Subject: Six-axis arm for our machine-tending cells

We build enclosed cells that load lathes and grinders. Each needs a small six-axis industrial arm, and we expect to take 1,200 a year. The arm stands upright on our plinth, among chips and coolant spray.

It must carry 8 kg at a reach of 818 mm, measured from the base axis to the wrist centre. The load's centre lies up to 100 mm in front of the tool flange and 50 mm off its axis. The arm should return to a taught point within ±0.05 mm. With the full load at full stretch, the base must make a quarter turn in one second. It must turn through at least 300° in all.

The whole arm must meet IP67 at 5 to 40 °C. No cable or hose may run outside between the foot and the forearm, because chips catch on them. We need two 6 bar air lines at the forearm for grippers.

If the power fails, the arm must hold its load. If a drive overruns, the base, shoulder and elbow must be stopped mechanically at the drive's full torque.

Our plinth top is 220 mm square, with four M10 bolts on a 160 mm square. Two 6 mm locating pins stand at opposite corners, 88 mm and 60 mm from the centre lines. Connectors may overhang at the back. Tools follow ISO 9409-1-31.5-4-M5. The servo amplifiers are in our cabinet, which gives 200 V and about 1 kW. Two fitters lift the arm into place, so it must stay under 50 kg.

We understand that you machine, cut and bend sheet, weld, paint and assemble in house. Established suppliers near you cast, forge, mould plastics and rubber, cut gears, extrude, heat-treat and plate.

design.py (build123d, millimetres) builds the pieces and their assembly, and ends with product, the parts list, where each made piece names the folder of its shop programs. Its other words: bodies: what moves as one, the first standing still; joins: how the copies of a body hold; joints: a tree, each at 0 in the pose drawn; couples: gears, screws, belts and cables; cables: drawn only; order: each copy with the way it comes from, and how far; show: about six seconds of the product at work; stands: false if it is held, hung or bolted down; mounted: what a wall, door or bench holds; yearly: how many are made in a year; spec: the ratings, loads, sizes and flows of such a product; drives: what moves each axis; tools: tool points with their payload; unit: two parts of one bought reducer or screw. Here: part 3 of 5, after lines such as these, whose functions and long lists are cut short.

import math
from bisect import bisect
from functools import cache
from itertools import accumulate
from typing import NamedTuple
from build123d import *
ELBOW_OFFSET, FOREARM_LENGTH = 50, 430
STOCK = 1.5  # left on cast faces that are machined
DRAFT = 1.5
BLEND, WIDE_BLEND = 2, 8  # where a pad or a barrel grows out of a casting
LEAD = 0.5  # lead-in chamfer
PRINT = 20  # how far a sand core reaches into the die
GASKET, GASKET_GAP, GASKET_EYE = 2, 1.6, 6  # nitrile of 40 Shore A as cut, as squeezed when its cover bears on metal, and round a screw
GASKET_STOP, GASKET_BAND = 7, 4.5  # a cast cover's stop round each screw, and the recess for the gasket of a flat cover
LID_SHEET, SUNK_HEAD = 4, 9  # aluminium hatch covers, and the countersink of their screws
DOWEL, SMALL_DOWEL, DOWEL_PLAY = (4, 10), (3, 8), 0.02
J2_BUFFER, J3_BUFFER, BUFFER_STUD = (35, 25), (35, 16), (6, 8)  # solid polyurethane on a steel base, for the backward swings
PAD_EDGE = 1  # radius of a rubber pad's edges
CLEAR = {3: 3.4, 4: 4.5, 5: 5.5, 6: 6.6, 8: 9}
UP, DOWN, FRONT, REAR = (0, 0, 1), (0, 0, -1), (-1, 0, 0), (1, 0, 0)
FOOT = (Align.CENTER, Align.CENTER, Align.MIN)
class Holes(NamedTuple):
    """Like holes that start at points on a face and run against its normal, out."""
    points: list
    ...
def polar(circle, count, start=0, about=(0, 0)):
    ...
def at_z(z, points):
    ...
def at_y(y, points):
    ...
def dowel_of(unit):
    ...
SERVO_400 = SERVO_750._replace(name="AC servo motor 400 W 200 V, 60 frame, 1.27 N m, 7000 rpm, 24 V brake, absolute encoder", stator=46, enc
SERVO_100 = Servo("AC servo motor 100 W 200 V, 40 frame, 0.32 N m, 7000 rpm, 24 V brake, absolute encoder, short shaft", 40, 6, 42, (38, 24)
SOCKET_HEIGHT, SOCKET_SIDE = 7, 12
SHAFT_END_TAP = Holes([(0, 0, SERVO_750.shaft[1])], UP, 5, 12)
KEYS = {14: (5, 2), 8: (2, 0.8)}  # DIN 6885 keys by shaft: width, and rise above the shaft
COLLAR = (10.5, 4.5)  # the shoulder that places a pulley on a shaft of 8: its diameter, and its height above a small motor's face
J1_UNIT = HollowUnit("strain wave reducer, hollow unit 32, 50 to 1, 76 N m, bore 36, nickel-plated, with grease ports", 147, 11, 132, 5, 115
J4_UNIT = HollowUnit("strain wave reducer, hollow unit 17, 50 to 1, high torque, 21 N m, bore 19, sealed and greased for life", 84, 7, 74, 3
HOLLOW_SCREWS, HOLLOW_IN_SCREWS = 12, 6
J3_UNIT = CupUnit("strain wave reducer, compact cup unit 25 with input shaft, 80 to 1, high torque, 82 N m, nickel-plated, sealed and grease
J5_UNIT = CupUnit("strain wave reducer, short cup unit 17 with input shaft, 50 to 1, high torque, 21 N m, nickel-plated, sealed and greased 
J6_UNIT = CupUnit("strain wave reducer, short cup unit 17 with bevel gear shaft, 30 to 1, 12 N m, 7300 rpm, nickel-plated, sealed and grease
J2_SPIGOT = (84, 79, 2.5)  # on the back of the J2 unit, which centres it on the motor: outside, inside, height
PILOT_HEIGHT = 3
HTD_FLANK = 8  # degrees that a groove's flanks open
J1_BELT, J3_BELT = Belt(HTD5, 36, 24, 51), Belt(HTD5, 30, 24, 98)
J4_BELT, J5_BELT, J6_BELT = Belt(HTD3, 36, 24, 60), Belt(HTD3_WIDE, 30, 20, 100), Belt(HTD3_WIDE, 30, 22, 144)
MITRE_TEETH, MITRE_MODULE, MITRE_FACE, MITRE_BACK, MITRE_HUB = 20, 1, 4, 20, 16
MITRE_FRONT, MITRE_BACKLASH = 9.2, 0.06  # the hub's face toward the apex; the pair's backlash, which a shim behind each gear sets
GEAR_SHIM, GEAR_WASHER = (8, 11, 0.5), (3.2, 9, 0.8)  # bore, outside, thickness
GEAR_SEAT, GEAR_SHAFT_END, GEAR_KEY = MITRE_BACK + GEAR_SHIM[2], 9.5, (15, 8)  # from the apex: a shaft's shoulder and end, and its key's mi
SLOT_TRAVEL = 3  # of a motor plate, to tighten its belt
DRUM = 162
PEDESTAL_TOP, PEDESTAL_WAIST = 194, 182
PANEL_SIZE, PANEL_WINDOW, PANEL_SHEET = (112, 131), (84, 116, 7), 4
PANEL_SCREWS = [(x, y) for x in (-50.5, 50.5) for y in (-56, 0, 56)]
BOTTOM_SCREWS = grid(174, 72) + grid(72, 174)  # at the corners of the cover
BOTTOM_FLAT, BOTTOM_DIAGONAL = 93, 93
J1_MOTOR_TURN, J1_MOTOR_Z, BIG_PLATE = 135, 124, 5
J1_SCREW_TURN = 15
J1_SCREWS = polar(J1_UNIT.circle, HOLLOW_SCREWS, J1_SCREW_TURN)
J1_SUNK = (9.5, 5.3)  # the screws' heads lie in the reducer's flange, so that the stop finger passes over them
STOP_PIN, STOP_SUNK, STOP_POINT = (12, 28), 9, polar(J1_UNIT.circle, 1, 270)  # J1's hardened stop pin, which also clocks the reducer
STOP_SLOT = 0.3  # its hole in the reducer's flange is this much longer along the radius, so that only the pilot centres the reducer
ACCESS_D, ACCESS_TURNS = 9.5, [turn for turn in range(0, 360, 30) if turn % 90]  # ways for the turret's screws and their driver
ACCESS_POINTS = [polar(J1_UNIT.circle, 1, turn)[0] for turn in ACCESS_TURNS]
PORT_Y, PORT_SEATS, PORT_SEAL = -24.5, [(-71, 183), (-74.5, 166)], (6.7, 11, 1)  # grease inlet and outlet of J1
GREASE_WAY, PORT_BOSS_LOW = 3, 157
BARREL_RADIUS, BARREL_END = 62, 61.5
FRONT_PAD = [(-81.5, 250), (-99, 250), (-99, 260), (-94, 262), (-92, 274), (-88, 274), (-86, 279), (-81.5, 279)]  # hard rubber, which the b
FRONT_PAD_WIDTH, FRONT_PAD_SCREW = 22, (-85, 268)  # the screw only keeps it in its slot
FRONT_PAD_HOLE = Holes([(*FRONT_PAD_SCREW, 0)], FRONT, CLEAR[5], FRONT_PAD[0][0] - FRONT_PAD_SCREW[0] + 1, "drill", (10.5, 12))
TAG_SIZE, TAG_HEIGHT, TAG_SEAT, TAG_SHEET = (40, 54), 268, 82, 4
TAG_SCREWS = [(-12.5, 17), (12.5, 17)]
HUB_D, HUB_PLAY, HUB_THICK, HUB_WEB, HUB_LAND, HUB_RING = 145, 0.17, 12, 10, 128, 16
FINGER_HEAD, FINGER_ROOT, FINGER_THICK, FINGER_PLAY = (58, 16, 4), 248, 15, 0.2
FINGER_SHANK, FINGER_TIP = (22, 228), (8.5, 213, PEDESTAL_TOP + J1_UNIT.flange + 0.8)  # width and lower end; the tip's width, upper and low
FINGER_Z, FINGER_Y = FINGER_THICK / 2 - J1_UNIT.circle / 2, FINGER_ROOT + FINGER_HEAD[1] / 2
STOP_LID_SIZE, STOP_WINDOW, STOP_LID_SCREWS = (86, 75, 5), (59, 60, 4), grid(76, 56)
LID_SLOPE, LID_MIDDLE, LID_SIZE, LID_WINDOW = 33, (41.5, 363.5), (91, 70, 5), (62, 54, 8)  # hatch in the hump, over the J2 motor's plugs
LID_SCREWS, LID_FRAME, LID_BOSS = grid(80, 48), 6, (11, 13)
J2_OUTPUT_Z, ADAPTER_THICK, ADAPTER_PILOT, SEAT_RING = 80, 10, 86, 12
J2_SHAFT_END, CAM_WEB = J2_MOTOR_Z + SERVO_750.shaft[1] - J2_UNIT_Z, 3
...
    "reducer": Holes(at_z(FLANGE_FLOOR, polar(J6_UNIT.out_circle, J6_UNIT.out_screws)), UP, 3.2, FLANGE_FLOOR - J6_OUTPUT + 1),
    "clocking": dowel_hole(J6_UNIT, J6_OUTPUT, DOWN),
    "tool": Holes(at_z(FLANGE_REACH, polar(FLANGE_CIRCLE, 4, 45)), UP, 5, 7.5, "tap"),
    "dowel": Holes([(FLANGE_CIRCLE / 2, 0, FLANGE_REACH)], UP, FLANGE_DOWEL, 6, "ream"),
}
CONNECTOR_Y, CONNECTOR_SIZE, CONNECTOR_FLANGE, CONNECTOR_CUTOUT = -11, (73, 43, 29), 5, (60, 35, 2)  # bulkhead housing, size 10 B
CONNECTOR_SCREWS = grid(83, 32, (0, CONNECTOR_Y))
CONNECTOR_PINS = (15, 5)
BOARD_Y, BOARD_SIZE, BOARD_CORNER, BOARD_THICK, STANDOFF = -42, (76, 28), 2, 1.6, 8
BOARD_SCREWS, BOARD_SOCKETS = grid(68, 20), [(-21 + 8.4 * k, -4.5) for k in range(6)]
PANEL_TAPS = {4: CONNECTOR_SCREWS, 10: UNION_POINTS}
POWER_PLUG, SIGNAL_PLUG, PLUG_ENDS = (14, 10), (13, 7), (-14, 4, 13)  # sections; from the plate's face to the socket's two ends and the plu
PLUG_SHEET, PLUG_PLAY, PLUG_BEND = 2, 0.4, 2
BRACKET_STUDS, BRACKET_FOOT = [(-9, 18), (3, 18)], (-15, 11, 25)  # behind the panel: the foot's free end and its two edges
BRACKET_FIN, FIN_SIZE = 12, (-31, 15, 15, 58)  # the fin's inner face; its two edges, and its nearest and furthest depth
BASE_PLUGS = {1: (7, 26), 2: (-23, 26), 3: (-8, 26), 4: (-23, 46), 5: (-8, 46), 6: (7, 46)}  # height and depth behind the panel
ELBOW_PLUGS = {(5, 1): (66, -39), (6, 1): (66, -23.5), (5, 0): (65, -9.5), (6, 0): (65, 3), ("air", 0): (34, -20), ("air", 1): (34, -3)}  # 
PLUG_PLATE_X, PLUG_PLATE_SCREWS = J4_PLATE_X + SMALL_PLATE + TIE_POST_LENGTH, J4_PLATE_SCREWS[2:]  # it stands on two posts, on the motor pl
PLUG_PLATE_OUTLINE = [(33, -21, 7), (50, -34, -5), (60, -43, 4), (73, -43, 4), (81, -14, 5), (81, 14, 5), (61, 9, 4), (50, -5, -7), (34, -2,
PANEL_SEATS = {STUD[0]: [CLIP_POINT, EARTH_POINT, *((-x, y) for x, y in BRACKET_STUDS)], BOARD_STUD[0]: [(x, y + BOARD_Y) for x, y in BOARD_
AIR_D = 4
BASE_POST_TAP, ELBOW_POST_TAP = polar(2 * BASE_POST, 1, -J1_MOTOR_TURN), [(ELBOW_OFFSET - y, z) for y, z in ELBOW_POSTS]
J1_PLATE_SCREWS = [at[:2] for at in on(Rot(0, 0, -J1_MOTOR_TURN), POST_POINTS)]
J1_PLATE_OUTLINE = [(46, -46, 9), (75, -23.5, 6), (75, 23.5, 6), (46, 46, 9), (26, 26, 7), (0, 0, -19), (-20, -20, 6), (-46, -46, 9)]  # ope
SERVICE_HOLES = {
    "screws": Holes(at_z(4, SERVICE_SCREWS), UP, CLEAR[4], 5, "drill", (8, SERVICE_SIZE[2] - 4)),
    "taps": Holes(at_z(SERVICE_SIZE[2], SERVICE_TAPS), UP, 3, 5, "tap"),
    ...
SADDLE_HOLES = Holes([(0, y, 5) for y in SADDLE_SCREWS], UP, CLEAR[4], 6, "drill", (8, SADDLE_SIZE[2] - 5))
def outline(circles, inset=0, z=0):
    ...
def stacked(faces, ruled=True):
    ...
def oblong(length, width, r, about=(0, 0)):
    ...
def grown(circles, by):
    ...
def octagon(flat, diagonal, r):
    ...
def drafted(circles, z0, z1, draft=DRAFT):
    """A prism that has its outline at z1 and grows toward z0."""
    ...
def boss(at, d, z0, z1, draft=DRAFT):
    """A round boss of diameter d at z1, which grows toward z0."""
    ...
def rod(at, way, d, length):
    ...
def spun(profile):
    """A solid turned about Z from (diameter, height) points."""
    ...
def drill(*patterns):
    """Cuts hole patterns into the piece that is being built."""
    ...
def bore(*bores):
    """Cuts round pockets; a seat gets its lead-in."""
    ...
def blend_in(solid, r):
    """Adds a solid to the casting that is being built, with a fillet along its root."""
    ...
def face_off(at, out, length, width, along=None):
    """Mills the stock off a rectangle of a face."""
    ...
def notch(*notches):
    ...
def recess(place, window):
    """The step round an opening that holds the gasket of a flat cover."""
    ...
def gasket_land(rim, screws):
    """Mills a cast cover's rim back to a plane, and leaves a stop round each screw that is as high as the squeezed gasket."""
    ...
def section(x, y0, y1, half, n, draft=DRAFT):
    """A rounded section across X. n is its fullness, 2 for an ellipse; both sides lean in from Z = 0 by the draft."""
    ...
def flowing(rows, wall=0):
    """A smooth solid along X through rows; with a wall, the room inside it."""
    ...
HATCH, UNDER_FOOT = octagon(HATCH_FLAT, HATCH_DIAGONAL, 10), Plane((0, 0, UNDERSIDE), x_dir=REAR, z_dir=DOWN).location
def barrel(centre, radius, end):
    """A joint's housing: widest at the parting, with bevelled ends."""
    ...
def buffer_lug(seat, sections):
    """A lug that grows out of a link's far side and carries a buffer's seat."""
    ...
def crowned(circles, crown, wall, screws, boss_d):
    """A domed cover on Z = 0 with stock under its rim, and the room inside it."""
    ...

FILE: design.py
def cross_pad(x, top, low, width, length):
    """A pad across a link, with round ends, for the user's fittings."""
    with BuildPart() as pad:
        with BuildSketch(Plane.XZ.offset(-low)):
            with Locations((x, 0)):
                SlotOverall(length, width, rotation=90)
        extrude(amount=low - top - 1)
        with BuildSketch():
            with Locations((x, (top + low) / 2 - 2)):
                Rectangle(width + 0.5, top - low + 6)
        extrude(amount=length / 2 + 1, taper=DRAFT, both=True, mode=Mode.INTERSECT)
    return pad.part


@cache
def elbow_skin():
    with BuildPart() as skin:
        add(flowing(HEAD_ROWS))
        face_off((ELBOW_FRONT - STOCK, ELBOW_OFFSET, 0), FRONT, 200, 200)
        face_off((ELBOW_BACK + STOCK, ELBOW_OFFSET, 0), REAR, 240, 200)
        x, _, _, half, _ = HEAD_SEAM
        add(Plane((0, *J4_CENTRE), z_dir=REAR) * spun([(2 * (half - SEAM_DEPTH), x), (2 * half + 2, x - 1 - SEAM_DEPTH), (2 * half + 2, x + 1 + SEAM_DEPTH)]), mode=Mode.SUBTRACT)
        blend_in(barrel((0, 0), ELBOW_RADIUS, BARREL_END + STOCK), WIDE_BLEND)
        add(buffer_lug(J3_BACK_SEAT, ELBOW_LUG))
        with Locations(J3_BACK_SEAT):
            Cylinder(J3_BACK_FLAT / 2, J3_BUFFER[1], align=FOOT, mode=Mode.SUBTRACT)
        for x in HEAD_PADS:
            blend_in(cross_pad(x, HEAD_PAD_TOP, 75, *HEAD_PAD_SIZE), BLEND)
    return skin.part


@cache
def elbow_core():
    far, ring, pocket = ELBOW_TRUNNION, J4_UNIT.body - 2 * STOCK, J3_UNIT.body + 3 - 2 * STOCK
    back = HEAD_ROWS[-1]
    with BuildPart() as core:
        add(flowing(HEAD_ROWS, ELBOW_WALL))
        add(Solid.make_box(60, 200, 200, Plane((J4_SEAT + J4_RING - 60, -60, -100))), mode=Mode.SUBTRACT)
        add(rod((0, 0, TRUNNION_WALL - far.seat), UP, 2 * (ELBOW_RADIUS - ELBOW_WALL), 80))
        add(rod((0, 0, J3_OUTPUT_Z - J3_WALL - 1), UP, J3_UNIT.body + 16, 40), mode=Mode.SUBTRACT)
        add(rod((0, 0, TRUNNION_WALL - far.seat), DOWN, far.flange + 10, 30), mode=Mode.SUBTRACT)
        for low in (J4_PLATE_ENDS[0] - 44.5, J4_PLATE_ENDS[1] - 6):  # seats of the motor plate
            add(Solid.make_box(13, 50, 40, Plane((J4_PLATE_X + STOCK - 13, low, -20))), mode=Mode.SUBTRACT)
        add([Plane((0, y, z), z_dir=REAR) * spun([(0, 36), (CAP_BOSS / 3, 36), (CAP_BOSS, 48), (CAP_BOSS, 70), (0, 70)]) for y, z in CAP_SCREWS], mode=Mode.SUBTRACT)
        add([rod((x, HEAD_PAD_TOP - 13, z), (0, 1, 0), 13, 12) for x in HEAD_PADS for z in (-28, 28)], mode=Mode.SUBTRACT)
        add(Solid.extrude(Face(section(ELBOW_BACK + STOCK, back[1] - 4, back[2] + 4, back[3] + 4, back[4])), (PRINT, 0, 0)))
        add(Plane((0, *J4_CENTRE), z_dir=REAR) * spun([(0, ELBOW_FRONT - PRINT), (DRUM - 50, ELBOW_FRONT - PRINT), (DRUM - 50, ELBOW_FRONT - STOCK), (J4_UNIT.od - 1, ELBOW_FRONT - STOCK), (J4_UNIT.od - 1, J4_SEAT - STOCK), (ring, J4_SEAT - STOCK), (ring, J4_SEAT + J4_RING + 2), (0, J4_SEAT + J4_RING + 2)]))
        add(spun([(0, -BARREL_END - PRINT), (far.flange - 2 * STOCK, -BARREL_END - PRINT), (far.flange - 2 * STOCK, -far.seat - STOCK), (far.opening, -far.seat - STOCK), (far.opening, 0), (J3_UNIT.pilot - 2 * STOCK, 0),
                  (J3_UNIT.pilot - 2 * STOCK, J3_OUTPUT_Z + STOCK), (pocket, J3_OUTPUT_Z + STOCK), (pocket, BARREL_END + PRINT), (0, BARREL_END + PRINT)]))
    return core.part


def make_elbow_housing():
    with BuildPart() as elbow:
        add(elbow_skin())
        add(elbow_core(), mode=Mode.SUBTRACT)
        face_off((ELBOW_FRONT, ELBOW_OFFSET, 0), FRONT, 120, 120)
        face_off((ELBOW_BACK, 25, 0), REAR, 170, 130)
        for side in (1, -1):
            face_off((0, 0, side * BARREL_END), (0, 0, side), 120, 120)
        with BuildSketch(Plane.YZ.offset(J4_PLATE_X)):
            with Locations(*[(y, 0) for y in J4_PLATE_ENDS]):
                SlotCenterToCenter(*J4_PLATE_SEAT, rotation=90)
        extrude(amount=2 * STOCK, mode=Mode.SUBTRACT)
        notch(*ELBOW_NOTCHES.values())
        bore(*ELBOW_BORES.values())
        drill(*ELBOW_HOLES.values())
    return elbow.part


@cache
def elbow_cover_skin():
    inner = [(x - CAP_WALL * f, y0 + CAP_WALL * g, y1 - CAP_WALL * (g + h), half - CAP_WALL * g, n) for (x, y0, y1, half, n), (f, g, h) in zip(CAP_ROWS, ((0, 1, 0.1), (0, 1, 0.4), (0.2, 1, 0.4), (0.5, 0.9, 0.2), (0.8, 0.6, 0), (1, 0.3, 0)))]
    with BuildPart() as room:
        add(flowing(inner))
        add([Plane((0, y, z), z_dir=REAR) * boss((0, 0), CAP_BOSS - 1, 110, 55, 2) for y, z in CAP_SCREWS], mode=Mode.SUBTRACT)
    with BuildPart() as skin:
        add(flowing(CAP_ROWS))
        face_off((ELBOW_BACK - 1, 25, 0), FRONT, 170, 130)
        add(room.part, mode=Mode.SUBTRACT)
    return skin.part


def make_elbow_cover():
    with BuildPart() as cover:
        add(elbow_cover_skin())
        gasket_land(Plane.YZ.offset(CAP_X), CAP_SCREWS)
        drill(CAP_HOLES)
    return cover.part


@cache
def forearm_skin():
    rim = FOREARM_RIM + STOCK
    steps = [(-z, inset) for z, inset in FOREARM_STEPS[:0:-1]] + FOREARM_STEPS
    with BuildPart() as skin:
        add(Plane.YZ * spun([(0, 175), (NECK_D[1] - 4, 175), (NECK_D[1], FOREARM_STEP), (NECK_D[1], FOREARM_END + STOCK), (0, FOREARM_END + STOCK)]))
        for side in (1, -1):
            add(Solid.extrude(Face(Wire.make_polygon(at_y(-60, [(170, side * rim), (FOREARM_STEP - 1.5, side * rim), (FOREARM_STEP - 1, side * 55), (170, side * 55)]))), (0, 120, 0)), mode=Mode.SUBTRACT)
        add(stacked([outline(FOREARM_OUTLINE, inset, z) for z, inset in steps]))
        x, width, length = FOREARM_PAD
        add(cross_pad(x, FOREARM_PAD_TOP, 46, width, length))
    return skin.part


@cache
def forearm_core():
    start, end, width, r = FOREARM_WINDOW
    (root, tip), (run, out) = FORK_ROOT
    across, height, low = FOREARM_ROOM
    with BuildPart() as core:
        add(stacked([outline(FOREARM_OUTLINE, FOREARM_WALL + inset, z) for z, inset in ((-FOREARM_FLOOR, 2), (3 - FOREARM_FLOOR, -0.5), (0, -2), (FOREARM_FLOOR - 3, -0.5), (FOREARM_FLOOR, 2))]))
        extrude(Face(Wire.make_polygon(at_z(-50, [(-50, -70), (run + 23, -70), (start - 1, -32), (start - 1, 32), (run + 23, 70), (-50, 70)]))), 100, dir=UP, mode=Mode.SUBTRACT)
        add(rod((low, 0, 0), REAR, across, FOREARM_RING - low) & Solid.make_box(FOREARM_END, 2 * across, height, Plane((0, -across, -height / 2))))
        add(rod((FOREARM_RING, 0, 0), REAR, NECK_D[1], PRINT), mode=Mode.SUBTRACT)
        add(rod((POST_ROOM[1], -NECK_POST, 0), REAR, POST_ROOM[0], FOREARM_END + PRINT - POST_ROOM[1]))
        add([rod((x, y, side * 29), (0, 0, side), 11, 20) for x, y in FOREARM_COVER_SCREWS[1:4] for side in (1, -1)], mode=Mode.SUBTRACT)
        extrude(outline(oblong(end - start, width, r, ((start + end) / 2, 0)), 0, -FOREARM_RIM - PRINT), 2 * (FOREARM_RIM + PRINT))
        add(Plane.YZ * spun([(0, FOREARM_RING - 1), (FOREARM_OPENING, FOREARM_RING - 1), (FOREARM_OPENING, FOREARM_END + STOCK), (NECK_D[1] + 10, FOREARM_END + STOCK), (NECK_D[1] + 10, FOREARM_END + PRINT), (0, FOREARM_END + PRINT)]))
        add(rod((root - 5, 0, 0), REAR, END_CAP[0] - 3, start + 10 - root))
        gap = [(-36 - PRINT, -out - 10), (run, -out - 10), (run, -out), (root, -tip), (root, tip), (run, out), (run, out + 10), (-36 - PRINT, out + 10)]
        extrude(Face(Wire.make_polygon(at_z(-FORK_GAP / 2 - FORK_RELIEF, gap))), FORK_GAP + 2 * FORK_RELIEF, dir=UP)
        add([boss((0, 0), FORK_LAND - 2 * FORK_RELIEF, side * (FORK_GAP / 2 + FORK_RELIEF), side * FORK_GAP / 2, 45) for side in (1, -1)], mode=Mode.SUBTRACT)
        add(rod((0, 0, -FOREARM_RIM - PRINT), UP, J5_UNIT.body - 2 * STOCK, 2 * (FOREARM_RIM + PRINT)))
    return core.part

def make_forearm():
    with BuildPart() as forearm:
        add(forearm_skin())
        add(forearm_core(), mode=Mode.SUBTRACT)
        for side in (1, -1):
            add(Solid.make_box(FOREARM_STEP + 40, 120, 12, Plane((-40, -60, side * (FOREARM_RIM + 6) - 6))), mode=Mode.SUBTRACT)
        face_off((FOREARM_END, 0, 0), REAR, 110, 110)
        notch(FOREARM_NOTCH)
        bore(*FOREARM_BORES.values())
        drill(*FOREARM_HOLES.values())
    return forearm.part


SERVICE_OPENING = oblong(*SERVICE_WINDOW[1:], 6, (SERVICE_WINDOW[0], 0))


@cache
def forearm_cover_skin(service=False):
    outer, room = crowned(FOREARM_OUTLINE, FOREARM_CROWN, FOREARM_COVER_WALL, FOREARM_COVER_SCREWS, FOREARM_COVER_BOSS)
    with BuildPart() as hollow:
        add(room)
        if service:
            add([boss(at[:2], d, 20, low, 3) for name, d, low in (("block", 9, 8), ("anchor", 9, 10.5), ("saddle", 7, 11)) for at in SERVICE_COVER_HOLES[name].points], mode=Mode.SUBTRACT)  # the holes end blind
    with BuildPart() as skin:
        add(outer)
        if service:
            add(drafted(oblong(SERVICE_SIZE[0], SERVICE_SIZE[1], 5, (SERVICE_X, 0)), 12, SERVICE_SEAT + 1, 5))
            add(drafted(oblong(*ANCHOR_SIZE, ANCHOR_SIZE[0] / 2 - 0.5, (ANCHOR_X, 0)), 12, SERVICE_SEAT + 1, 5))
            add(drafted(oblong(SADDLE_SIZE[0] + 5, SADDLE_SIZE[1] + 1, 3, (SADDLE_X, 0)), 11, SADDLE_SEAT + 1, 5))
        add(hollow.part, mode=Mode.SUBTRACT)
        if service:
            add(Pos(SERVICE_X, 0) * drafted(SERVICE_OPENING, SERVICE_SEAT + 2, 13, 3), mode=Mode.SUBTRACT)
    return skin.part


def make_forearm_cover():
    with BuildPart() as cover:
        add(forearm_cover_skin())
        gasket_land(Plane.XY, FOREARM_COVER_SCREWS)
        drill(FOREARM_COVER_HOLES)
    return cover.part


def make_service_cover():
    with BuildPart() as cover:
        add(forearm_cover_skin(True))
        gasket_land(Plane.XY, FOREARM_COVER_SCREWS)
        face_off((SERVICE_X + 10, 0, SERVICE_SEAT), UP, 110, 60)
        face_off((SADDLE_X, 0, SADDLE_SEAT), UP, 40, 60)
        recess(Pos(SERVICE_X, 0, SERVICE_SEAT), SERVICE_OPENING)
        drill(FOREARM_COVER_HOLES, *SERVICE_COVER_HOLES.values())
    return cover.part


def wrist_slide():
    """The side core that opens the way to the J6 gear."""
    seat, gear = WRIST_BORES["J6"], WRIST_BORES["J6 gear"]
    step = gear.at[0] - STOCK
    return Plane.YZ * spun([(0, -WRIST_FACE - 3 * PRINT), (seat.d - 2, -WRIST_FACE - 3 * PRINT), (seat.d - 2 * STOCK, -WRIST_FACE), (seat.d - 2 * STOCK - 1, step), (gear.d - 2 * STOCK, step), (gear.d - 2 * STOCK - 1, -16.5), (0, -16.5)])


@cache
def wrist_skin():
    front = -WRIST_FACE - STOCK
    with BuildPart() as skin:
        with BuildSketch():
            Circle(WRIST_RADIUS + 0.8)
            Rectangle(-front + 0.8, 2 * WRIST_RADIUS + 1.6, align=(Align.MAX, Align.CENTER))
        extrude(amount=WRIST_SIDE, taper=DRAFT, both=True)
        fillet([e for e in skin.edges() if abs(e.center().Z) > WRIST_SIDE - 0.1 and e.center().X > front + 1], WRIST_EDGE)
        add(Plane.YZ * spun([(0, WRIST_CONE[0][0]), *[(2 * r, x) for x, r in WRIST_CONE], (2 * WRIST_CONE[1][1], 40), (0, 40)]), mode=Mode.INTERSECT)
        add(boss((0, 0), J5_UNIT.body - 2, WRIST_SIDE + 1, J5_OUTPUT_Z + STOCK, 3), mode=Mode.SUBTRACT)
        add(boss((0, 0), WRIST_TRUNNION.opening - 6, -WRIST_SIDE - 1, J5_OUTPUT_Z - J5_WALL - STOCK), mode=Mode.SUBTRACT)
        add(wrist_slide(), mode=Mode.SUBTRACT)
    return skin.part


def make_wrist_body():
    with BuildPart() as wrist:
        add(wrist_skin())
        face_off((-WRIST_FACE, 0, 0), FRONT, 80, 80)
        x, width, floor = WRIST_POCKET
        for _, y, z in WRIST_HOLES["nose"].points:
            with BuildSketch(Plane.XY.offset(math.copysign(floor, z))):
                SlotCenterPoint((x, 1.5 * y), (x, y), width)
            extrude(amount=math.copysign(WRIST_SIDE, z), mode=Mode.SUBTRACT)
        notch(WRIST_NOTCH)
        bore(*WRIST_BORES.values())
        drill(*WRIST_HOLES.values())
    return wrist.part


# ================================================================ turned pieces
def eased(turned):
    """The closed half section of a turned piece, with a lead-in on every outer corner."""
    (_, low), (_, high) = turned.outside[0], turned.outside[-1]
    ring = turned.outside + (turned.inside[::-1] or [(0, high), (0, low)])
    points = []
    for before, at, after in zip(ring[-1:] + ring, ring, ring[1:] + ring[:1]):
        a, p, b = (Vector(d / 2, z) for d, z in (before, at, after))
        cut = min(LEAD, 0.4 * (p - a).length, 0.4 * (b - p).length)
        outer = (p - a).normalized().cross((b - p).normalized()).Z > 0.5 and at[0] > 0
        points += [(2 * q.X, q.Y) for q in ((p + (a - p).normalized() * cut, p + (b - p).normalized() * cut) if outer else (p,))]
    return points


def turn(turned):
    add(spun(eased(turned)))
    if turned.seam:
        (z, width, depth), d = turned.seam, max(d for d, _ in turned.outside)
        add(spun([(d - 2 * depth, z - width / 2), (d + 1, z - width / 2), (d + 1, z + width / 2), (d - 2 * depth, z + width / 2)]), mode=Mode.SUBTRACT)


def make_motor_post():
    with BuildPart() as post:
        turn(POST)
        drill(POST_HOLE)
    return post.part


def groove_wall(tooth, count):
    """The three arcs (start, middle, end) of the HTD groove that lies on X, from +Y to -Y: tip, bottom, tip. Straight flanks join them."""
    rim, r, flank = count * tooth.pitch / math.tau - tooth.land, tooth.groove / 2, math.radians(HTD_FLANK)
    centre, along, across = Vector(rim - tooth.deep + r, 0), Vector(math.cos(flank), math.sin(flank)), Vector(-math.sin(flank), math.cos(flank))
    foot = centre + across * (r + tooth.tip)
    hub = foot + along * (math.sqrt((rim - tooth.tip) ** 2 - foot.dot(across) ** 2) - foot.dot(along))
    tip = [hub + way.normalized() * tooth.tip for way in (hub, hub.normalized() - across, -across)]
    points = [(q.X, q.Y) for q in (*tip, centre + across * r)]
    points += [(rim - tooth.deep, 0), *((x, -y) for x, y in points[::-1])]
    return [points[k:k + 3] for k in (0, 3, 6)]


def grooves(tooth, count, low, height):
    """Cuts a timing pulley's grooves."""
    first, bottom, last = groove_wall(tooth, count)
    x, y = first[0]
    with BuildSketch() as gap:
        with BuildLine():
            for arc in (first, bottom, last):
                ThreePointArc(*arc)
            Line(first[2], bottom[0])
            Line(bottom[2], last[0])
            Polyline(last[2], (x + 1, -y), (x + 1, y), first[0])
        make_face()
    extrude([Pos(0, 0, low) * Rot(0, 0, 360 * k / count) * gap.face() for k in range(count)], height, dir=UP, mode=Mode.SUBTRACT)


def hollow_pulley_part(turned, belt, holes):
    hub, end = turned.outside[1][1], turned.outside[-1][1]
    with BuildPart() as pulley:
        turn(turned)
        grooves(belt.tooth, belt.driven, hub, end - hub)
        drill(holes)
    return pulley.part


def make_base_pulley():
    return hollow_pulley_part(J1_PULLEY, J1_BELT, J1_PULLEY_HOLES)


def make_roll_pulley():
    return hollow_pulley_part(J4_PULLEY, J4_BELT, J4_PULLEY_HOLES)


def turned_and_drilled(turned, *holes):
    with BuildPart() as piece:
        turn(turned)
        drill(*holes)
    return piece.part


def make_base_tube():
    return turned_and_drilled(J1_TUBE, J1_TUBE_HOLES)


def make_roll_tube():
    return turned_and_drilled(J4_TUBE, J4_TUBE_BORE, J4_TUBE_HOLES)


def make_tube_mouth():
    with BuildPart() as mouth:
        turn(MOUTH)
    return mouth.part


def make_tie_post():
    return turned_and_drilled(TIE_POST, TIE_POST_HOLE)


def make_long_tie_post():
    return turned_and_drilled(LONG_POST, LONG_POST_HOLE)


def make_seal_sleeve():
    with BuildPart() as sleeve:
        turn(SLEEVE)
    return sleeve.part


def make_turret_hub():
    with BuildPart() as hub:
        turn(HUB)
        extrude(outline(oblong(*HUB_NOTCH)), HUB_THICK, mode=Mode.SUBTRACT)
        drill(*HUB_HOLES.values())
    return hub.part


def make_motor_adapter():
    inner, outer, depth = ADAPTER_GROOVE
    with BuildPart() as adapter:
        turn(ADAPTER)
        with BuildSketch(Plane.XY.offset(ADAPTER_THICK)):
            Circle(outer / 2)
            Circle(inner / 2, mode=Mode.SUBTRACT)
        extrude(amount=-depth, mode=Mode.SUBTRACT)
        drill(*ADAPTER_HOLES.values())
    return adapter.part


def make_shoulder_trunnion():
    return turned_and_drilled(trunnion(SHOULDER_TRUNNION), trunnion_holes(SHOULDER_TRUNNION, 22.5))


def make_elbow_trunnion():
    return turned_and_drilled(trunnion(ELBOW_TRUNNION), trunnion_holes(ELBOW_TRUNNION, 0))


def make_wrist_trunnion():
    return turned_and_drilled(WRIST_JOURNAL, trunnion_holes(WRIST_TRUNNION, 45))


def make_bearing_cap():
    return turned_and_drilled(BEARING_CAP, BEARING_CAP_HOLES)


def make_neck():
    with BuildPart() as neck:
        turn(NECK)
        notch(NECK_ZERO)
        drill(*NECK_HOLES.values())
    return neck.part


def keyways(*middles):
    """Seats for keys in a shaft of 8, toward X."""
    with BuildSketch(Plane((KEYWAY_FLOOR, 0, 0), x_dir=UP, z_dir=REAR)) as slots:
        with Locations(*[(z, 0) for z in middles]):
            SlotOverall(GEAR_KEY[1], KEYS[8][0])
    extrude(slots.sketch, KEYS[8][0], mode=Mode.SUBTRACT)


def make_cross_shaft():
    with BuildPart() as shaft:
        turn(CROSS_SHAFT)
        drill(CROSS_SHAFT_TAP)
        keyways(*CROSS_SHAFT_KEYS)
    return shaft.part


def make_nose():
    width, depth = NOSE_NOTCH
    with BuildPart() as nose:
        turn(NOSE)
        with BuildSketch(Plane.XY.offset(NOSE_END)):  # notches for the screw heads
            with PolarLocations(J6_UNIT.circle / 2 + width / 2, J6_UNIT.screws, 45):
                SlotOverall(2 * width, width)
        extrude(amount=-depth, mode=Mode.SUBTRACT)
        notch(NOSE_ZERO_NOTCH)
        drill(NOSE_HOLES)
    return nose.part


def make_tool_flange():
    return turned_and_drilled(TOOL_FLANGE, *TOOL_FLANGE_HOLES.values())


# ================================================================ flat pieces
def plate(edge, thick, *, holes=(), slots=(), windows=()):
    """A flat piece from its outline, with (diameter, points) holes and slots along X, and windows."""
    with BuildPart() as piece:
        with BuildSketch():
            add(outline(edge))
            for window in windows:
                add(outline(window), mode=Mode.SUBTRACT)
            for d, points in holes:
                with Locations(*points):
                    Circle(d / 2, mode=Mode.SUBTRACT)
            for d, points in slots:
                with Locations(*points):
                    SlotCenterToCenter(SLOT_TRAVEL, d, mode=Mode.SUBTRACT)
        extrude(amount=thick)
    return piece.part


def motor_taps(servo, about=(0, 0)):
    return polar(servo.circle, servo.screws, 45, about)


def motor_holes(servo, about=(0, 0)):
    return [(servo.pilot + 0.3, [about]), (servo.screw, motor_taps(servo, about))]


def sunk_holes(points):
    return Holes(at_z(LID_SHEET, points), UP, CLEAR[4], LID_SHEET + 1, sink=SUNK_HEAD)


def hatch_cover(edge, screws):
    with BuildPart() as cover:
        extrude(outline(edge), LID_SHEET)
        drill(sunk_holes(screws))
    return cover.part


def hatch_gasket(window):
    """A frame that lies in the recess round an opening."""
    return plate(grown(window, GASKET_BAND - 0.2), GASKET, windows=[grown(window, 0.5)])


def make_bottom_cover():
    return hatch_cover(octagon(BOTTOM_FLAT, BOTTOM_DIAGONAL, 6), BOTTOM_SCREWS)


def make_bottom_gasket():
    return hatch_gasket(HATCH)


def make_turret_cover():
    return hatch_cover(oblong(*LID_SIZE), LID_SCREWS)


def make_turret_gasket():
    return hatch_gasket(oblong(*LID_WINDOW))


def make_stop_cover():
    return hatch_cover(oblong(*STOP_LID_SIZE), STOP_LID_SCREWS)


def make_stop_gasket():
    return hatch_gasket(oblong(*STOP_WINDOW))


def make_stop_finger():
    (length, height, r), (shank, waist), (tip, neck, end) = FINGER_HEAD, FINGER_SHANK, FINGER_TIP
    side = [(tip / 2 - 2, end + 2, 2), (tip / 2 + 6, neck, -6), (shank / 2 - 6, waist, 6), (shank / 2 + r, FINGER_ROOT - r, -r), *oblong(length, height, r, (0, FINGER_Y))[:2]]
    return plate([*side, *((-x, y, radius) for x, y, radius in side[::-1])], FINGER_THICK, holes=[(CLEAR[5], [(0, FINGER_Y)])])


def make_connector_panel():
    return plate(oblong(*PANEL_SIZE, 4), PANEL_SHEET, holes=[(CLEAR[4], PANEL_SCREWS), *PANEL_TAPS.items(), *PANEL_SEATS.items()], windows=[oblong(*CONNECTOR_CUTOUT, (0, CONNECTOR_Y))])


def make_panel_gasket():
    return hatch_gasket(oblong(*PANEL_WINDOW))


def make_turret_plate():
    return plate(oblong(*TAG_SIZE, 3), TAG_SHEET, holes=[(CLEAR[5], TAG_SCREWS)])


def make_base_motor_plate():
    return plate(J1_PLATE_OUTLINE, BIG_PLATE, holes=[(4, BASE_POST_TAP), *motor_holes(SERVO_400, (J1_BELT.centres, 0))], slots=[(CLEAR[5], J1_PLATE_SCREWS)])


def make_arm_motor_plate():
    return plate(oblong(*J3_PLATE_SIZE, 5), BIG_PLATE, holes=motor_holes(SERVO_400), slots=[(CLEAR[4], J3_PLATE_SCREWS)])


J4_PLATE_SLOTS = [(ELBOW_OFFSET - y, z) for y, z in J4_PLATE_SCREWS]
J4_PLATE_BODY, J4_PLATE_GAP = oblong(J4_PLATE_ENDS[1] - J4_PLATE_ENDS[0] + 14, 42, 5, (ELBOW_OFFSET - sum(J4_PLATE_ENDS) / 2, 0)), MOUTH_D / 2 + 2


def ear(at, root):
    """An ear for a tie post, anticlockwise; root is the height of its two fillets' centres."""
    way = math.copysign(12, root)
    return [(at[0] + way, root, -5), (*at, 6), (at[0] - way, root, -5)]


def make_roll_motor_plate():
    """With an ear for each tie post, and open at one side, so that it comes off the harness."""
    gap = [(-J4_PLATE_GAP - 3, -18, 3), (0, 0, -J4_PLATE_GAP), (J4_PLATE_GAP + 3, -18, 3)]
    edge = [*J4_PLATE_BODY[:2], *ear(ELBOW_POST_TAP[1], 26), *J4_PLATE_BODY[2:], *gap, *ear(ELBOW_POST_TAP[0], -26)]
    return plate(edge, SMALL_PLATE, holes=[(4, ELBOW_POST_TAP), *motor_holes(SERVO_100, (J4_BELT.centres, 0))], slots=[(CLEAR[4], J4_PLATE_SLOTS)])


def plug_size(power):
    return POWER_PLUG if power else SIGNAL_PLUG


def plug_window(size, at):
    return oblong(size[0] + PLUG_PLAY, size[1] + PLUG_PLAY, 0.3, at)


def make_plug_plate():
    windows = [plug_window(plug_size(power), at) for (key, power), at in ELBOW_PLUGS.items() if key != "air"]
    return plate(PLUG_PLATE_OUTLINE, PLUG_SHEET, holes=[(CLEAR[4], PLUG_PLATE_SCREWS), (10.2, [ELBOW_PLUGS["air", side] for side in (0, 1)])], windows=windows)


def fin_outline():
    """The plug bracket's fin above its bend, as height and depth behind the panel."""
    (_, left, right), (low, high, near, far), root = BRACKET_FOOT, FIN_SIZE, PLUG_SHEET + PLUG_BEND
    return [(left, root), (right, root), (right, near - 3), (high, near + 7), (high, far), (low, far), (low, near), (left - 7, near), (left, near - 7)]


def make_plug_bracket():
    (end, left, right), t, r = BRACKET_FOOT, PLUG_SHEET, PLUG_BEND
    with BuildPart() as bracket:
        with BuildSketch(Plane.XZ.offset(-left)) as foot:
            Polygon((end, 0), (BRACKET_FIN + t, 0), (BRACKET_FIN + t, t + r + 1), (BRACKET_FIN, t + r + 1), (BRACKET_FIN, t), (end, t), align=None)
            fillet([v for v in foot.vertices() if (v.X, v.Y) == (BRACKET_FIN + t, 0)], r + t)
            fillet([v for v in foot.vertices() if (round(v.X, 3), round(v.Y, 3)) == (BRACKET_FIN, t)], r)
        extrude(amount=left - right)
        with Locations(*BRACKET_STUDS):
            Hole(CLEAR[4] / 2)
        with BuildSketch(Plane.YZ.offset(BRACKET_FIN)):
            Polygon(*fin_outline(), align=None)
            add([outline(plug_window(POWER_PLUG[::-1], at)) for at in BASE_PLUGS.values()], mode=Mode.SUBTRACT)
        extrude(amount=t)
    return bracket.part


def make_wrist_motor_plate():
    return plate(oblong(*WRIST_PLATE_SIZE, 4), SMALL_PLATE, holes=motor_holes(SERVO_100), slots=[(CLEAR[3], WRIST_PLATE_SCREWS)])


def gasket(edge, window, screws, eye=GASKET_EYE):
    """A band with an eye round each of the cover's stops."""
    with BuildPart() as piece:
        with BuildSketch():
            with Locations(*screws):
                Circle(eye)
            add(edge - window)
            add(edge, mode=Mode.INTERSECT)
            with Locations(*screws):
                Circle(GASKET_STOP / 2 + 0.2, mode=Mode.SUBTRACT)
        extrude(amount=GASKET, dir=UP)
    return piece.part


def make_arm_gasket():
    return gasket(outline(ARM_OUTLINE, 0.3), outline(ARM_OUTLINE, 4.5), ARM_COVER_SCREWS)


def make_forearm_gasket():
    return gasket(outline(FOREARM_OUTLINE, 0.3), outline(FOREARM_OUTLINE, 3.8) & outline(oblong(2 * FOREARM_WINDOW[1] + 4, 120, 2)), FOREARM_COVER_SCREWS)


def make_elbow_gasket():
    _, y0, y1, half, n = HEAD_ROWS[-1]
    edge, window = (Plane.YZ.to_local_coords(Face(section(0, y0 + inset, y1 + 0.5 - inset, half - inset, n))) for inset in (0.6, 4.6))
    return gasket(edge, window, CAP_SCREWS, CAP_BOSS / 2)


def make_service_gasket():
    return hatch_gasket(SERVICE_OPENING)


def make_clamp_insert():
    """A rubber block with a slit hole for each line. It is higher than the room under its strap, which squeezes it shut on the lines."""
    with BuildPart() as insert:
        with BuildSketch():
            with Locations((0, INSERT_HEIGHT / 2)):
                RectangleRounded(CLAMP_ROOM[0], INSERT_HEIGHT, CLAMP_BEND)
            for key, column in COLUMNS.items():
                for power, level in enumerate(INSERT_LAYERS):
                    with Locations((INSERT_PITCH * column, level)):
                        Circle((line_d(key, power) - INSERT_GRIP) / 2, mode=Mode.SUBTRACT)
                        Rectangle(INSERT_SLIT, INSERT_HEIGHT, align=(Align.CENTER, Align.MAX if power else Align.MIN), mode=Mode.SUBTRACT)
        extrude(amount=CLAMP_WIDTH)
    return insert.part


def stop_pad(plane, side, width, holes):
    """A rubber pad from its side view."""
    with BuildPart() as pad:
        with BuildSketch(plane) as view:
            Polygon(*side, align=None)
            fillet(view.vertices(), PAD_EDGE)
        extrude(amount=width / 2, both=True)
        drill(holes)
    return pad.part


def make_front_pad():
    return stop_pad(Plane.XY, FRONT_PAD[::-1], FRONT_PAD_WIDTH, FRONT_PAD_HOLE)


def make_fold_pad():
    return stop_pad(Plane.XZ, FOLD_PAD, FOLD_PAD_WIDTH, FOLD_PAD_HOLES)

def make_cable_clamp():
    (width, height), t = CLAMP_ROOM, CLAMP_SHEET
    end = CLAMP_SPAN / 2 + CLAMP_EAR
    with BuildPart() as clamp:
        with BuildSketch(Plane.YZ) as hat:
            corners = [(end, 0), (end, t), (width / 2 + t, t), (width / 2 + t, height + t), (-width / 2 - t, height + t), (-width / 2 - t, t), (-end, t), (-end, 0), (-width / 2, 0), (-width / 2, height), (width / 2, height), (width / 2, 0)]
            Polygon(*corners, align=None)
            fillet([v for v in hat.vertices() if abs(v.X) < end and v.Y in (0, height + t)], CLAMP_BEND + t)
            fillet([v for v in hat.vertices() if (round(abs(v.X), 3), round(v.Y, 3)) in ((width / 2 + t, t), (width / 2, height))], CLAMP_BEND)
        extrude(amount=CLAMP_WIDTH / 2, both=True)
        with GridLocations(0, CLAMP_SPAN, 1, 2):
            Hole(CLEAR[4] / 2)
    return clamp.part


def make_service_block():
    with BuildPart() as block:
        with BuildSketch():
            RectangleRounded(*SERVICE_SIZE[:2], 5)
        extrude(amount=SERVICE_SIZE[2])
        drill(*SERVICE_HOLES.values())
    return block.part


def make_hose_saddle():
    (length, width, height), (span, rise) = SADDLE_SIZE, SADDLE_ARCH
    with BuildPart() as saddle:
        with BuildSketch(Plane.YZ):
            with BuildLine():
                Polyline((span / 2, 0), (width / 2, 0), (width / 2, SADDLE_EDGE))
                ThreePointArc((width / 2, SADDLE_EDGE), (0, height), (-width / 2, SADDLE_EDGE))
                Polyline((-width / 2, SADDLE_EDGE), (-width / 2, 0), (-span / 2, 0))
                ThreePointArc((-span / 2, 0), (0, rise), (span / 2, 0))
            make_face()
        extrude(amount=length / 2, both=True)
        drill(SADDLE_HOLES)
    return saddle.part


def make_encoder_board():
    return plate(oblong(*BOARD_SIZE, BOARD_CORNER), BOARD_THICK, holes=[(3.2, BOARD_SCREWS)])


# ================================================================ bought parts
def drive_end(d, start, end, mode=Mode.ADD):
    """A key on a shaft, toward X; subtracted, the hub's keyway."""
    width, rise = KEYS[d]
    with Locations((d / 2, 0, (start + end) / 2)):
        Box(2 * rise + 0.2 * (mode != Mode.ADD), width, abs(end - start), mode=mode)


def sockets(servo):
    """Tops of the power and encoder sockets, on the motor's +X side."""
    end = servo.stator + servo.brake[1] + servo.encoder[1]
    return (servo.frame / 2 + SOCKET_HEIGHT, 0, 8 - min(servo.stator, 46)), (servo.brake[0] / 2 + SOCKET_HEIGHT, 0, 8 - end)


def socket(top, case_d):
    with Locations(top):
        Box(top[0] - case_d / 2 + 1.5, SOCKET_SIDE, SOCKET_SIDE, align=(Align.MAX, Align.CENTER, Align.CENTER))


def make_servo_stator(servo):
    square = min(servo.stator, 46)
    with BuildPart() as case:
        with BuildSketch():
            Rectangle(servo.frame, servo.frame)
            Circle(servo.circle / 2 + servo.screw - 0.4, mode=Mode.INTERSECT)
        extrude(amount=-square)
        with Locations((0, 0, -servo.stator)):
            Cylinder(servo.brake[0] / 2, servo.stator, align=FOOT)
        Cylinder(servo.pilot / 2, 2.5, align=FOOT)
        socket(sockets(servo)[0], servo.frame)
        with Locations(*at_z(-servo.flange, polar(servo.circle, 4, 45))):  # room for the screw heads
            Cylinder(servo.screw, square, align=(Align.CENTER, Align.CENTER, Align.MAX), mode=Mode.SUBTRACT)
        with Locations(*motor_taps(servo)):
            Hole(CLEAR[servo.screw] / 2, servo.flange)
        with Locations((0, 0, 4 - servo.stator)):
            Cylinder(servo.frame / 4 + 0.4, servo.stator - servo.flange - 4, align=FOOT, mode=Mode.SUBTRACT)
        Hole(servo.shaft[0] / 2 + 0.03)
    return case.part


def make_servo_brake(servo):
    d, length = servo.brake
    with BuildPart() as brake:
        with Locations((0, 0, -servo.stator - length)):
            Cylinder(d / 2, length, align=FOOT)
        with Locations((0, 0, -servo.stator - 8)):  # the disc turns in here
            Cylinder(0.38 * d + 0.5, 3.6, mode=Mode.SUBTRACT)
        Hole(servo.shaft[0] / 2 + 0.3, servo.stator + length)
    return brake.part


def make_servo_encoder(servo):
    (d, length), top = servo.encoder, -servo.stator - servo.brake[1]
    with BuildPart() as encoder:
        with Locations((0, 0, top - length)):
            Cylinder(d / 2, length, align=FOOT)
        fillet(encoder.edges().sort_by(Axis.Z)[0], 1.5)
        socket(sockets(servo)[1], d)
        with Locations((0, 0, top - length + 3)):
            Cylinder(d / 2 - 2.5, length - 3, align=FOOT, mode=Mode.SUBTRACT)
    return encoder.part


def make_servo_rotor(servo):
    (d, reach), back = servo.shaft, -servo.stator - servo.brake[1]
    with BuildPart() as rotor:
        steps = stepped(back - 6, (servo.encoder[0] - 8, back - 5), (d, -servo.stator - 9.5), (0.76 * servo.brake[0], -servo.stator - 6.5), (d, 4.3 - servo.stator), (servo.frame / 2, -servo.flange - 0.3), (d, reach - LEAD))
        add(spun([(0, back - 6), *steps, (d - 2 * LEAD, reach), (0, reach)]))
        drive_end(d, reach - 20 if d > 10 else COLLAR[1] + 1, reach - 1)
        if d > 10:
            blind(SHAFT_END_TAP)
        else:
            add(rod((0, 0, COLLAR[1]), DOWN, COLLAR[0], 1.5))
    return rotor.part


def make_hollow_housing(unit):
    with BuildPart() as case:
        with Locations((0, 0, -unit.depth)):
            Cylinder(unit.body / 2, unit.depth + unit.out_z - 1, align=FOOT)
        chamfer(case.edges().filter_by(GeomType.CIRCLE), 0.8)
        Cylinder(unit.od / 2, unit.flange, align=FOOT)
        with Locations((0, 0, unit.flange)):
            with PolarLocations(unit.circle / 2, HOLLOW_SCREWS):
                Hole(unit.screw / 2 + 0.25, unit.flange)
        with Locations((0, 0, 2)):  # the output turns in here, on its rollers
            Cylinder(unit.out_d / 2 + 0.45, unit.out_z, align=FOOT, mode=Mode.SUBTRACT)
        Hole(unit.shaft / 2 + 0.45)
    return case.part


def make_j1_housing():
    """The J1 unit's housing as it lies on the pedestal, with the stop's slot, the ways for the turret's screws and the grease ports."""
    with BuildPart() as case:
        add(Rot(0, 0, J1_SCREW_TURN) * make_hollow_housing(J1_UNIT))
        chamfer([e for e in case.edges().filter_by(GeomType.CIRCLE) if e.radius > J1_UNIT.od / 2 - 1 and e.center().Z > 1], 1)  # lead-in for the seal
        with BuildSketch():
            with Locations(STOP_POINT):
                SlotCenterToCenter(STOP_SLOT, STOP_PIN[0] + DOWEL_PLAY, rotation=90)
            with Locations(ACCESS_POINTS):
                Circle(ACCESS_D / 2)
        extrude(amount=J1_UNIT.flange, mode=Mode.SUBTRACT)
        add([rod((*at, J1_UNIT.flange), DOWN, *J1_SUNK) for at in J1_SCREWS], mode=Mode.SUBTRACT)
        mouth = Vector(-math.sqrt((J1_UNIT.body / 2) ** 2 - PORT_Y ** 2), PORT_Y)
        add([rod((0, 0, z - PEDESTAL_TOP), mouth, GREASE_WAY + 1, J1_UNIT.body) for _, z in PORT_SEATS], mode=Mode.SUBTRACT)
    return case.part


def dowel_seat(unit):
    (d, length), (circle, angle) = dowel_of(unit), unit.dowel
    return Holes(at_z(unit.out_z, polar(circle, 1, angle)), UP, d, length / 2)


def hollow_taps(unit):
    screw = 5 if unit.screw > 4 else 3
    return Holes(at_z(unit.out_z, polar(unit.out_circle, HOLLOW_SCREWS)), UP, screw, 1.5 * screw), Holes(at_z(unit.in_z, polar(unit.in_circle, HOLLOW_IN_SCREWS)), DOWN, unit.in_screw, 1.4 * unit.in_screw)


def blind(*patterns):
    """Plain threads and seats in a bought part."""
    add([rod(at, -Vector(holes.out), holes.d, holes.depth) for holes in patterns for at in holes.points], mode=Mode.SUBTRACT)


def make_hollow_output(unit):
    with BuildPart() as disc:
        with Locations((0, 0, 2.3)):
            Cylinder(unit.out_d / 2, unit.out_z - 2.3, align=FOOT)
        chamfer(disc.edges().filter_by(GeomType.CIRCLE), 0.5)
        blind(hollow_taps(unit)[0], dowel_seat(unit))
        with Locations((0, 0, unit.out_z)):
            Cylinder(unit.shaft / 2 + 2.5, 4, mode=Mode.SUBTRACT)  # seat of the shaft's seal
        Hole(unit.shaft / 2 + 0.45)
    return disc.part


def make_hollow_input(unit):
    with BuildPart() as shaft:
        turn(Turned(stepped(unit.in_z, (unit.in_d, -unit.depth - 0.4), (unit.shaft, unit.out_z + 1)), stepped(unit.in_z, (unit.bore, unit.out_z + 1))))
        blind(hollow_taps(unit)[1])
    return shaft.part


def cup_sizes(unit):
    """Inside a cup unit: start and width of the teeth, the cup's wall, underside of the output disc, middle and half width of its rollers."""
    disc = unit.out_z - 1.5 * unit.out_screw - 2.5
    return 1 - unit.flange, 0.15 * unit.teeth_d, 0.013 * unit.teeth_d, disc, (disc + unit.out_z) / 2 + 0.5, 0.035 * unit.teeth_d


def cup_taps(unit):
    return Holes(at_z(unit.out_z, polar(unit.out_circle, unit.out_screws)), UP, unit.out_screw, 1.5 * unit.out_screw + 1)


def make_cup_housing(unit):
    low, band, _, disc, roller, half = cup_sizes(unit)
    race, room, back = unit.out_d + 0.2, unit.teeth_d + 2.4, -unit.flange
    if unit.cover:
        d, height = unit.cover
        rear = [(unit.teeth_d + 0.2, low - 0.5), (unit.shaft[0] + 0.06, low - 0.5), (unit.shaft[0] + 0.06, back - height), (d - 1, back - height), (d, back - height + LEAD), (d, back)]
    else:
        d, inside, height = J2_SPIGOT
        rear = [(unit.teeth_d + 0.2, back), (inside, back), (inside, back - height), (d - 1, back - height), (d, back - height + LEAD), (d, back)]
    with BuildPart() as case:
        add(spun([*rear, (unit.od, back), (unit.od, 0), (unit.body, 0), (unit.body, unit.out_z - 1.5), (unit.body - 1, unit.out_z - 1), (race, unit.out_z - 1), (race, roller + half), (race + 2 * half, roller), (race, roller - half),
                  (race, disc + 1), (room, disc + 1), (room, low + band + 1), (unit.teeth_d + 0.2, low + band)]))
        with PolarLocations(unit.circle / 2, unit.screws):
            Hole(CLEAR[unit.screw] / 2)
    return case.part


def make_cup_output(unit):
    low, _, wall, disc, roller, half = cup_sizes(unit)
    top, cup = unit.out_z, unit.teeth_d
    with BuildPart() as output:
        add(spun([(0, disc - wall), (cup - 4 * wall, disc - wall), (cup - 2 * wall, disc - 2 * wall), (cup - 2 * wall, low), (cup, low), (cup, disc - 2 * wall), (cup - 4 * wall, disc), (unit.out_d, disc), (unit.out_d, roller - half), (unit.out_d + 2 * half, roller),
                  (unit.out_d, roller + half), (unit.out_d, top), (unit.pilot, top), (unit.pilot, top + PILOT_HEIGHT - LEAD), (unit.pilot - 2 * LEAD, top + PILOT_HEIGHT), (0, top + PILOT_HEIGHT)]))
        blind(cup_taps(unit), dowel_seat(unit), *([] if unit.cover else J2_PORTS))
    return output.part


J6_SHAFT_TAP = Holes([(0, 0, -J6_UNIT.shaft[1])], DOWN, 3, 9)


def make_cup_input(unit):
    low, band, wall, _, _, _ = cup_sizes(unit)
    (d, end), cam = unit.shaft, unit.teeth_d - 2 * wall - 0.2
    with BuildPart() as generator:
        with Locations((0, 0, low)):
            Cylinder(cam / 2, band, align=FOOT)
        with BuildSketch(Plane.XY.offset(low + band)):  # gap between the races of the cam's thin bearing
            Circle(0.46 * cam)
            Circle(0.40 * cam, mode=Mode.SUBTRACT)
        extrude(amount=-band / 2, mode=Mode.SUBTRACT)
        if unit.cover:
            add(spun([(0, -end), (d - 2 * LEAD, -end), (d, LEAD - end), (d, low), (0, low)]))
            if unit is J6_UNIT:  # the mitre gear is keyed, and clamped to a collar
                add(rod((0, 0, GEAR_SEAT - NOSE_START), UP, GEAR_SHIM[1], WRIST_FACE - unit.cover[1] - GEAR_SEAT - 0.3))
                keyways(GEAR_KEY[0] - NOSE_START)
                blind(J6_SHAFT_TAP)
            else:
                drive_end(d, 1 - end, 14 - end if d > 10 else 9 - end)
            if unit is J5_UNIT:
                add(rod((0, 0, J5_SEAT - WRIST_PULLEY_Z), UP, COLLAR[0], 0.8))
        else:
            with Locations((0, 0, -end)):
                Cylinder(d, end + J2_SHAFT_END + CAM_WEB, align=FOOT)
                Cylinder(d / 2, end + J2_SHAFT_END, align=FOOT, mode=Mode.SUBTRACT)
            Hole(CLEAR[5] / 2)
            drive_end(d, -end, J2_SHAFT_END, Mode.SUBTRACT)
    return generator.part


def pulley_screw(tooth, count, bore_d):
    """A pulley's set screw, between its teeth: on the key of a shaft of 14, opposite that of a smaller one."""
    r, side = count * tooth.pitch / math.tau, 1 if bore_d > 10 else -1
    return Holes([(side * r, 0, 0)], (side, 0, 0), 4 if bore_d > 10 else 3, r - bore_d / 2 + 1)


@cache
def make_pulley(tooth, count, bore_d, flanges):
    """Only the motor's pulley has an outer flange, so that the belt slides off the other."""
    pitch = count * tooth.pitch / math.tau
    with BuildPart() as pulley:
        Cylinder(pitch - tooth.land, tooth.face)
        grooves(tooth, count, -tooth.face / 2, tooth.face)
        for side in (-1, 1)[:flanges]:
            with Locations((0, 0, side * (tooth.face + tooth.rim) / 2)):
                Cylinder(pitch + tooth.back + 0.6, tooth.rim)
        Hole(bore_d / 2)
        drive_end(bore_d, -tooth.face, tooth.face, Mode.SUBTRACT)
        blind(pulley_screw(tooth, count, bore_d))
    return pulley.part


def make_belt(belt):
    tooth, (a, b), c = belt.tooth, belt.radii, belt.centres
    slant, length = math.asin((a - b) / c), belt.teeth * tooth.pitch
    wrap, run = a * (math.pi / 2 + slant), c * math.cos(slant)

    def point(s, h):
        """s along the pitch line from the far side of the driven pulley, h outside it."""
        s %= length
        if s > length / 2:
            x, y = point(length - s, h)
            return x, -y
        if s < wrap:
            return -(a + h) * math.cos(s / a), (a + h) * math.sin(s / a)
        if s < wrap + run:
            return (a + h) * math.sin(slant) + (s - wrap) * math.cos(slant), (a + h) * math.cos(slant) - (s - wrap) * math.sin(slant)
        return c + (b + h) * math.cos((length / 2 - s) / b), (b + h) * math.sin((length / 2 - s) / b)

    root, tip = (0.47 * tooth.groove, -tooth.land + 0.02), (0.25 * tooth.groove, 0.3 - tooth.land - tooth.deep)
    teeth = [point(k * tooth.pitch + side * u, h) for k in range(belt.teeth) for side, (u, h) in ((-1, root), (-1, tip), (1, tip), (1, root))]
    with BuildPart() as loop:
        back = outline([(0, 0, a + tooth.back), (c, 0, b + tooth.back)], 0, -tooth.width / 2)
        extrude(Face(back.outer_wire(), [Wire.make_polygon(at_z(-tooth.width / 2, teeth))]), tooth.width, dir=UP)
    return loop.part


def make_mitre_gear():
    """Teeth that run toward the apex at the origin; their flanks are involutes on the back cone."""
    m, pitch, slope = MITRE_MODULE, MITRE_TEETH * MITRE_MODULE / 2, math.sqrt(0.5)
    cone, angle = pitch / slope, math.radians(20)
    base, toe = cone * math.cos(angle), 1 - MITRE_FACE / cone

    def involute(r):
        t = math.acos(min(base / r, 1))
        return math.tan(t) - t

    def flank(h, side, f):
        swing = side * ((math.pi * m - MITRE_BACKLASH) / 2 / (2 * cone) + involute(cone) - involute(cone + h)) * (cone + h)
        return f * (pitch + h * slope), f * swing, f * (pitch - h * slope)

    heights = [-1.6 * m, -0.8 * m, -0.3 * m, 0.3 * m, 0.9 * m]
    tooth = Solid.make_loft([Wire.make_polygon([flank(h, -1, f) for h in heights] + [flank(h, 1, f) for h in heights[::-1]]) for f in (toe, 1)], True)
    root = (2 * (pitch - 1.3 * m * slope), pitch + 1.3 * m * slope)
    with BuildPart() as gear:
        add(spun([(8, MITRE_FRONT), (12.2, MITRE_FRONT), ((toe + 0.01) * root[0], (toe + 0.01) * root[1]), (0.99 * root[0], 0.99 * root[1]), (MITRE_HUB, 12), (MITRE_HUB, MITRE_BACK - 1), (10.5, MITRE_BACK - 1), (10.5, MITRE_BACK), (8, MITRE_BACK)]))
        with PolarLocations(0, MITRE_TEETH):
            add(tooth)
        drive_end(SHAFT_BEARING[0], MITRE_FRONT, MITRE_BACK, Mode.SUBTRACT)
    return gear.part


@cache
def make_bearing_ring(size, inner):
    bore_d, outside, width = size
    pitch, ball = (bore_d + outside) / 2, (outside - bore_d) / 4
    low, high = (bore_d, pitch - 0.7 * ball) if inner else (pitch + 0.7 * ball, outside)
    with BuildPart() as ring:
        with BuildSketch(Plane.XZ) as cut:
            with Locations(((low + high) / 4, width / 2)):
                Rectangle((high - low) / 2, width)
            chamfer(cut.vertices(), 0.3)
            with Locations((pitch / 2, width / 2)):
                Circle(ball / 2 + 0.03 * (not inner), mode=Mode.ADD if inner else Mode.SUBTRACT)
        revolve(axis=Axis.Z)
    return ring.part


def make_seal(size):
    """A lip seal with its air side on Z = 0."""
    d, outside, w = size
    h = outside - d
    lip = min(w, h / 2.2)
    with BuildPart() as seal:
        ring = [(0.93, 0), (1, 0.1), (1, 0.9), (0.93, 1), (0.76, 1), (0.72, 0.95), (0.72, 0.28)]
        edge = [(0.3, 0.28), (0.25, 0.42), (0.4, 0.56), (0.4, 0.8), (0.3, 0.95), (0.23, 0.95), (0, 0.74), (0, 0.68), (0.16, 0.28), (0.22, 0)]
        add(spun([(d + a * h, b * w) for a, b in ring] + [(d + 2 * a * lip, b * w) for a, b in edge]))
    return seal.part


def make_o_ring():
    with BuildPart() as ring:
        Torus((ADAPTER_RING[0] + ADAPTER_RING[1]) / 2, ADAPTER_RING[1] / 2)
    return ring.part


def make_end_cap():
    d, height = END_CAP
    with BuildPart() as cap:
        add(spun([(0, 0), (d, 0), (d, height - 1), (d - 1, height), (d - 4, height), (d - 4, 2), (0, 2)]))
    return cap.part


def make_buffer(size):
    (d, height), (stud, length) = size, BUFFER_STUD
    with BuildPart() as buffer:
        Cylinder(d / 2, height, align=FOOT)
        fillet(buffer.edges().sort_by(Axis.Z)[-1], 3)
        add(spun([(0, -length), (stud - 1.2, -length), (stud, 0.6 - length), (stud, 0), (0, 0)]))
    return buffer.part


def make_connector():
    (length, width, height), (cut_length, cut_width, _) = CONNECTOR_SIZE, CONNECTOR_CUTOUT
    with BuildPart() as housing:
        with BuildSketch():
            RectangleRounded(length + 20, width, 4)
            with Locations(*[(x, y - CONNECTOR_Y) for x, y in CONNECTOR_SCREWS]):
                Circle(CLEAR[4] / 2, mode=Mode.SUBTRACT)
        extrude(amount=CONNECTOR_FLANGE)
        with BuildSketch():
            RectangleRounded(length, width, 4)
        extrude(amount=height)
        chamfer(housing.faces().sort_by(Axis.Z)[-1].edges(), 1)
        with BuildSketch():  # the insert's wiring side
            RectangleRounded(cut_length - 2, cut_width - 2, 2)
        extrude(amount=-10)
        with BuildSketch(Plane.XY.offset(height)):
            RectangleRounded(length - 8, width - 8, 2)
        extrude(amount=-15, mode=Mode.SUBTRACT)
        with Locations((0, 0, height - 15)):
            with GridLocations(4, 5.5, *CONNECTOR_PINS):
                Box(1.6, 1.6, 9, align=FOOT)
    return housing.part


def make_air_union():
    with BuildPart() as union:
        add(spun([(2.5, -8), (4, -8), (4, -14), (8.5, -14), (8.5, -5), (10, -5), (10, 0), (11, 0), (11, 12), (7, 12), (7, 13.5), (10, 13.5), (10, 15), (4, 15), (4, 5), (2.5, 5)]))
        with BuildSketch():
            RegularPolygon(6, 6, major_radius=False)
            Circle(4, mode=Mode.SUBTRACT)
        extrude(amount=5)
    return union.part


AIR_FITTING = (9, 13)  # diameter, and length below the block


def hexagon(across, height):
    with BuildSketch() as flats:
        RegularPolygon(across / 2, 6, major_radius=False)
    extrude(flats.sketch, height, dir=UP)


def make_air_fitting():
    d, length = AIR_FITTING
    with BuildPart() as fitting:
        hexagon(8, -4)
        add([rod((0, 0, 0), UP, 5, 4), rod((0, 0, -4), DOWN, d, length - 6), rod((0, 0, -4), DOWN, d - 1.5, length - 4)])
        add([rod((0, 0, 4), DOWN, 2.5, length), rod((0, 0, -length), UP, AIR_D, length - 3)], mode=Mode.SUBTRACT)
    return fitting.part


def plug_nose(size, play):
    """The section on which plug and socket meet; one corner is cut off as a key."""
    x, y = (side / 2 - 1.2 + play for side in size)
    return Face(Wire.make_polygon([(-x, -y, 0), (x, -y, 0), (x, y - 2, 0), (x - 2, y, 0), (-x, y, 0)]))


def make_line_socket(size):
    """Z = 0 is the face of the plate that it snaps into."""
    (width, height), (back, mouth, _) = size, PLUG_ENDS
    with BuildPart() as socket:
        with Locations((0, 0, back)):
            Box(width, height, mouth - back, align=FOOT)
        Box(width + 3, height, 1.2, align=FOOT)
        with BuildSketch(Plane.XZ):  # a barb on each side
            Polygon((width / 2, -PLUG_SHEET - 4), (width / 2 + 0.7, -PLUG_SHEET), (width / 2, -PLUG_SHEET), align=None)
            mirror(about=Plane.YZ)
        extrude(amount=1.5, both=True)
        with BuildSketch(Plane.YZ):  # the catch for the plug's latch
            Polygon((-height / 2, mouth - 1.8), (-height / 2, mouth), (-height / 2 - 0.8, mouth - 1.8), align=None)
        extrude(amount=1.5, both=True)
        extrude(Pos(0, 0, mouth) * plug_nose(size, 0.05), 9, dir=DOWN, mode=Mode.SUBTRACT)
    return socket.part


def make_line_plug(size):
    (width, height), (_, mouth, end) = size, PLUG_ENDS
    with BuildPart() as plug:
        with Locations((0, 0, mouth)):
            Box(width, height, end - mouth, align=FOOT)
        extrude(Pos(0, 0, mouth) * plug_nose(size, 0), 8.5, dir=DOWN)
        with BuildSketch(Plane.YZ):  # the latch
            latch = [(0, end - 1), (1.8, end - 1), (1.8, 0.6), (1, 0.6), (0.2, mouth - 1.9), (0.9, mouth - 1.9), (0.9, end - 3), (0, end - 3)]
            Polygon(*[(-height / 2 - out, z) for out, z in latch], align=None)
        extrude(amount=1.5, both=True)
    return plug.part
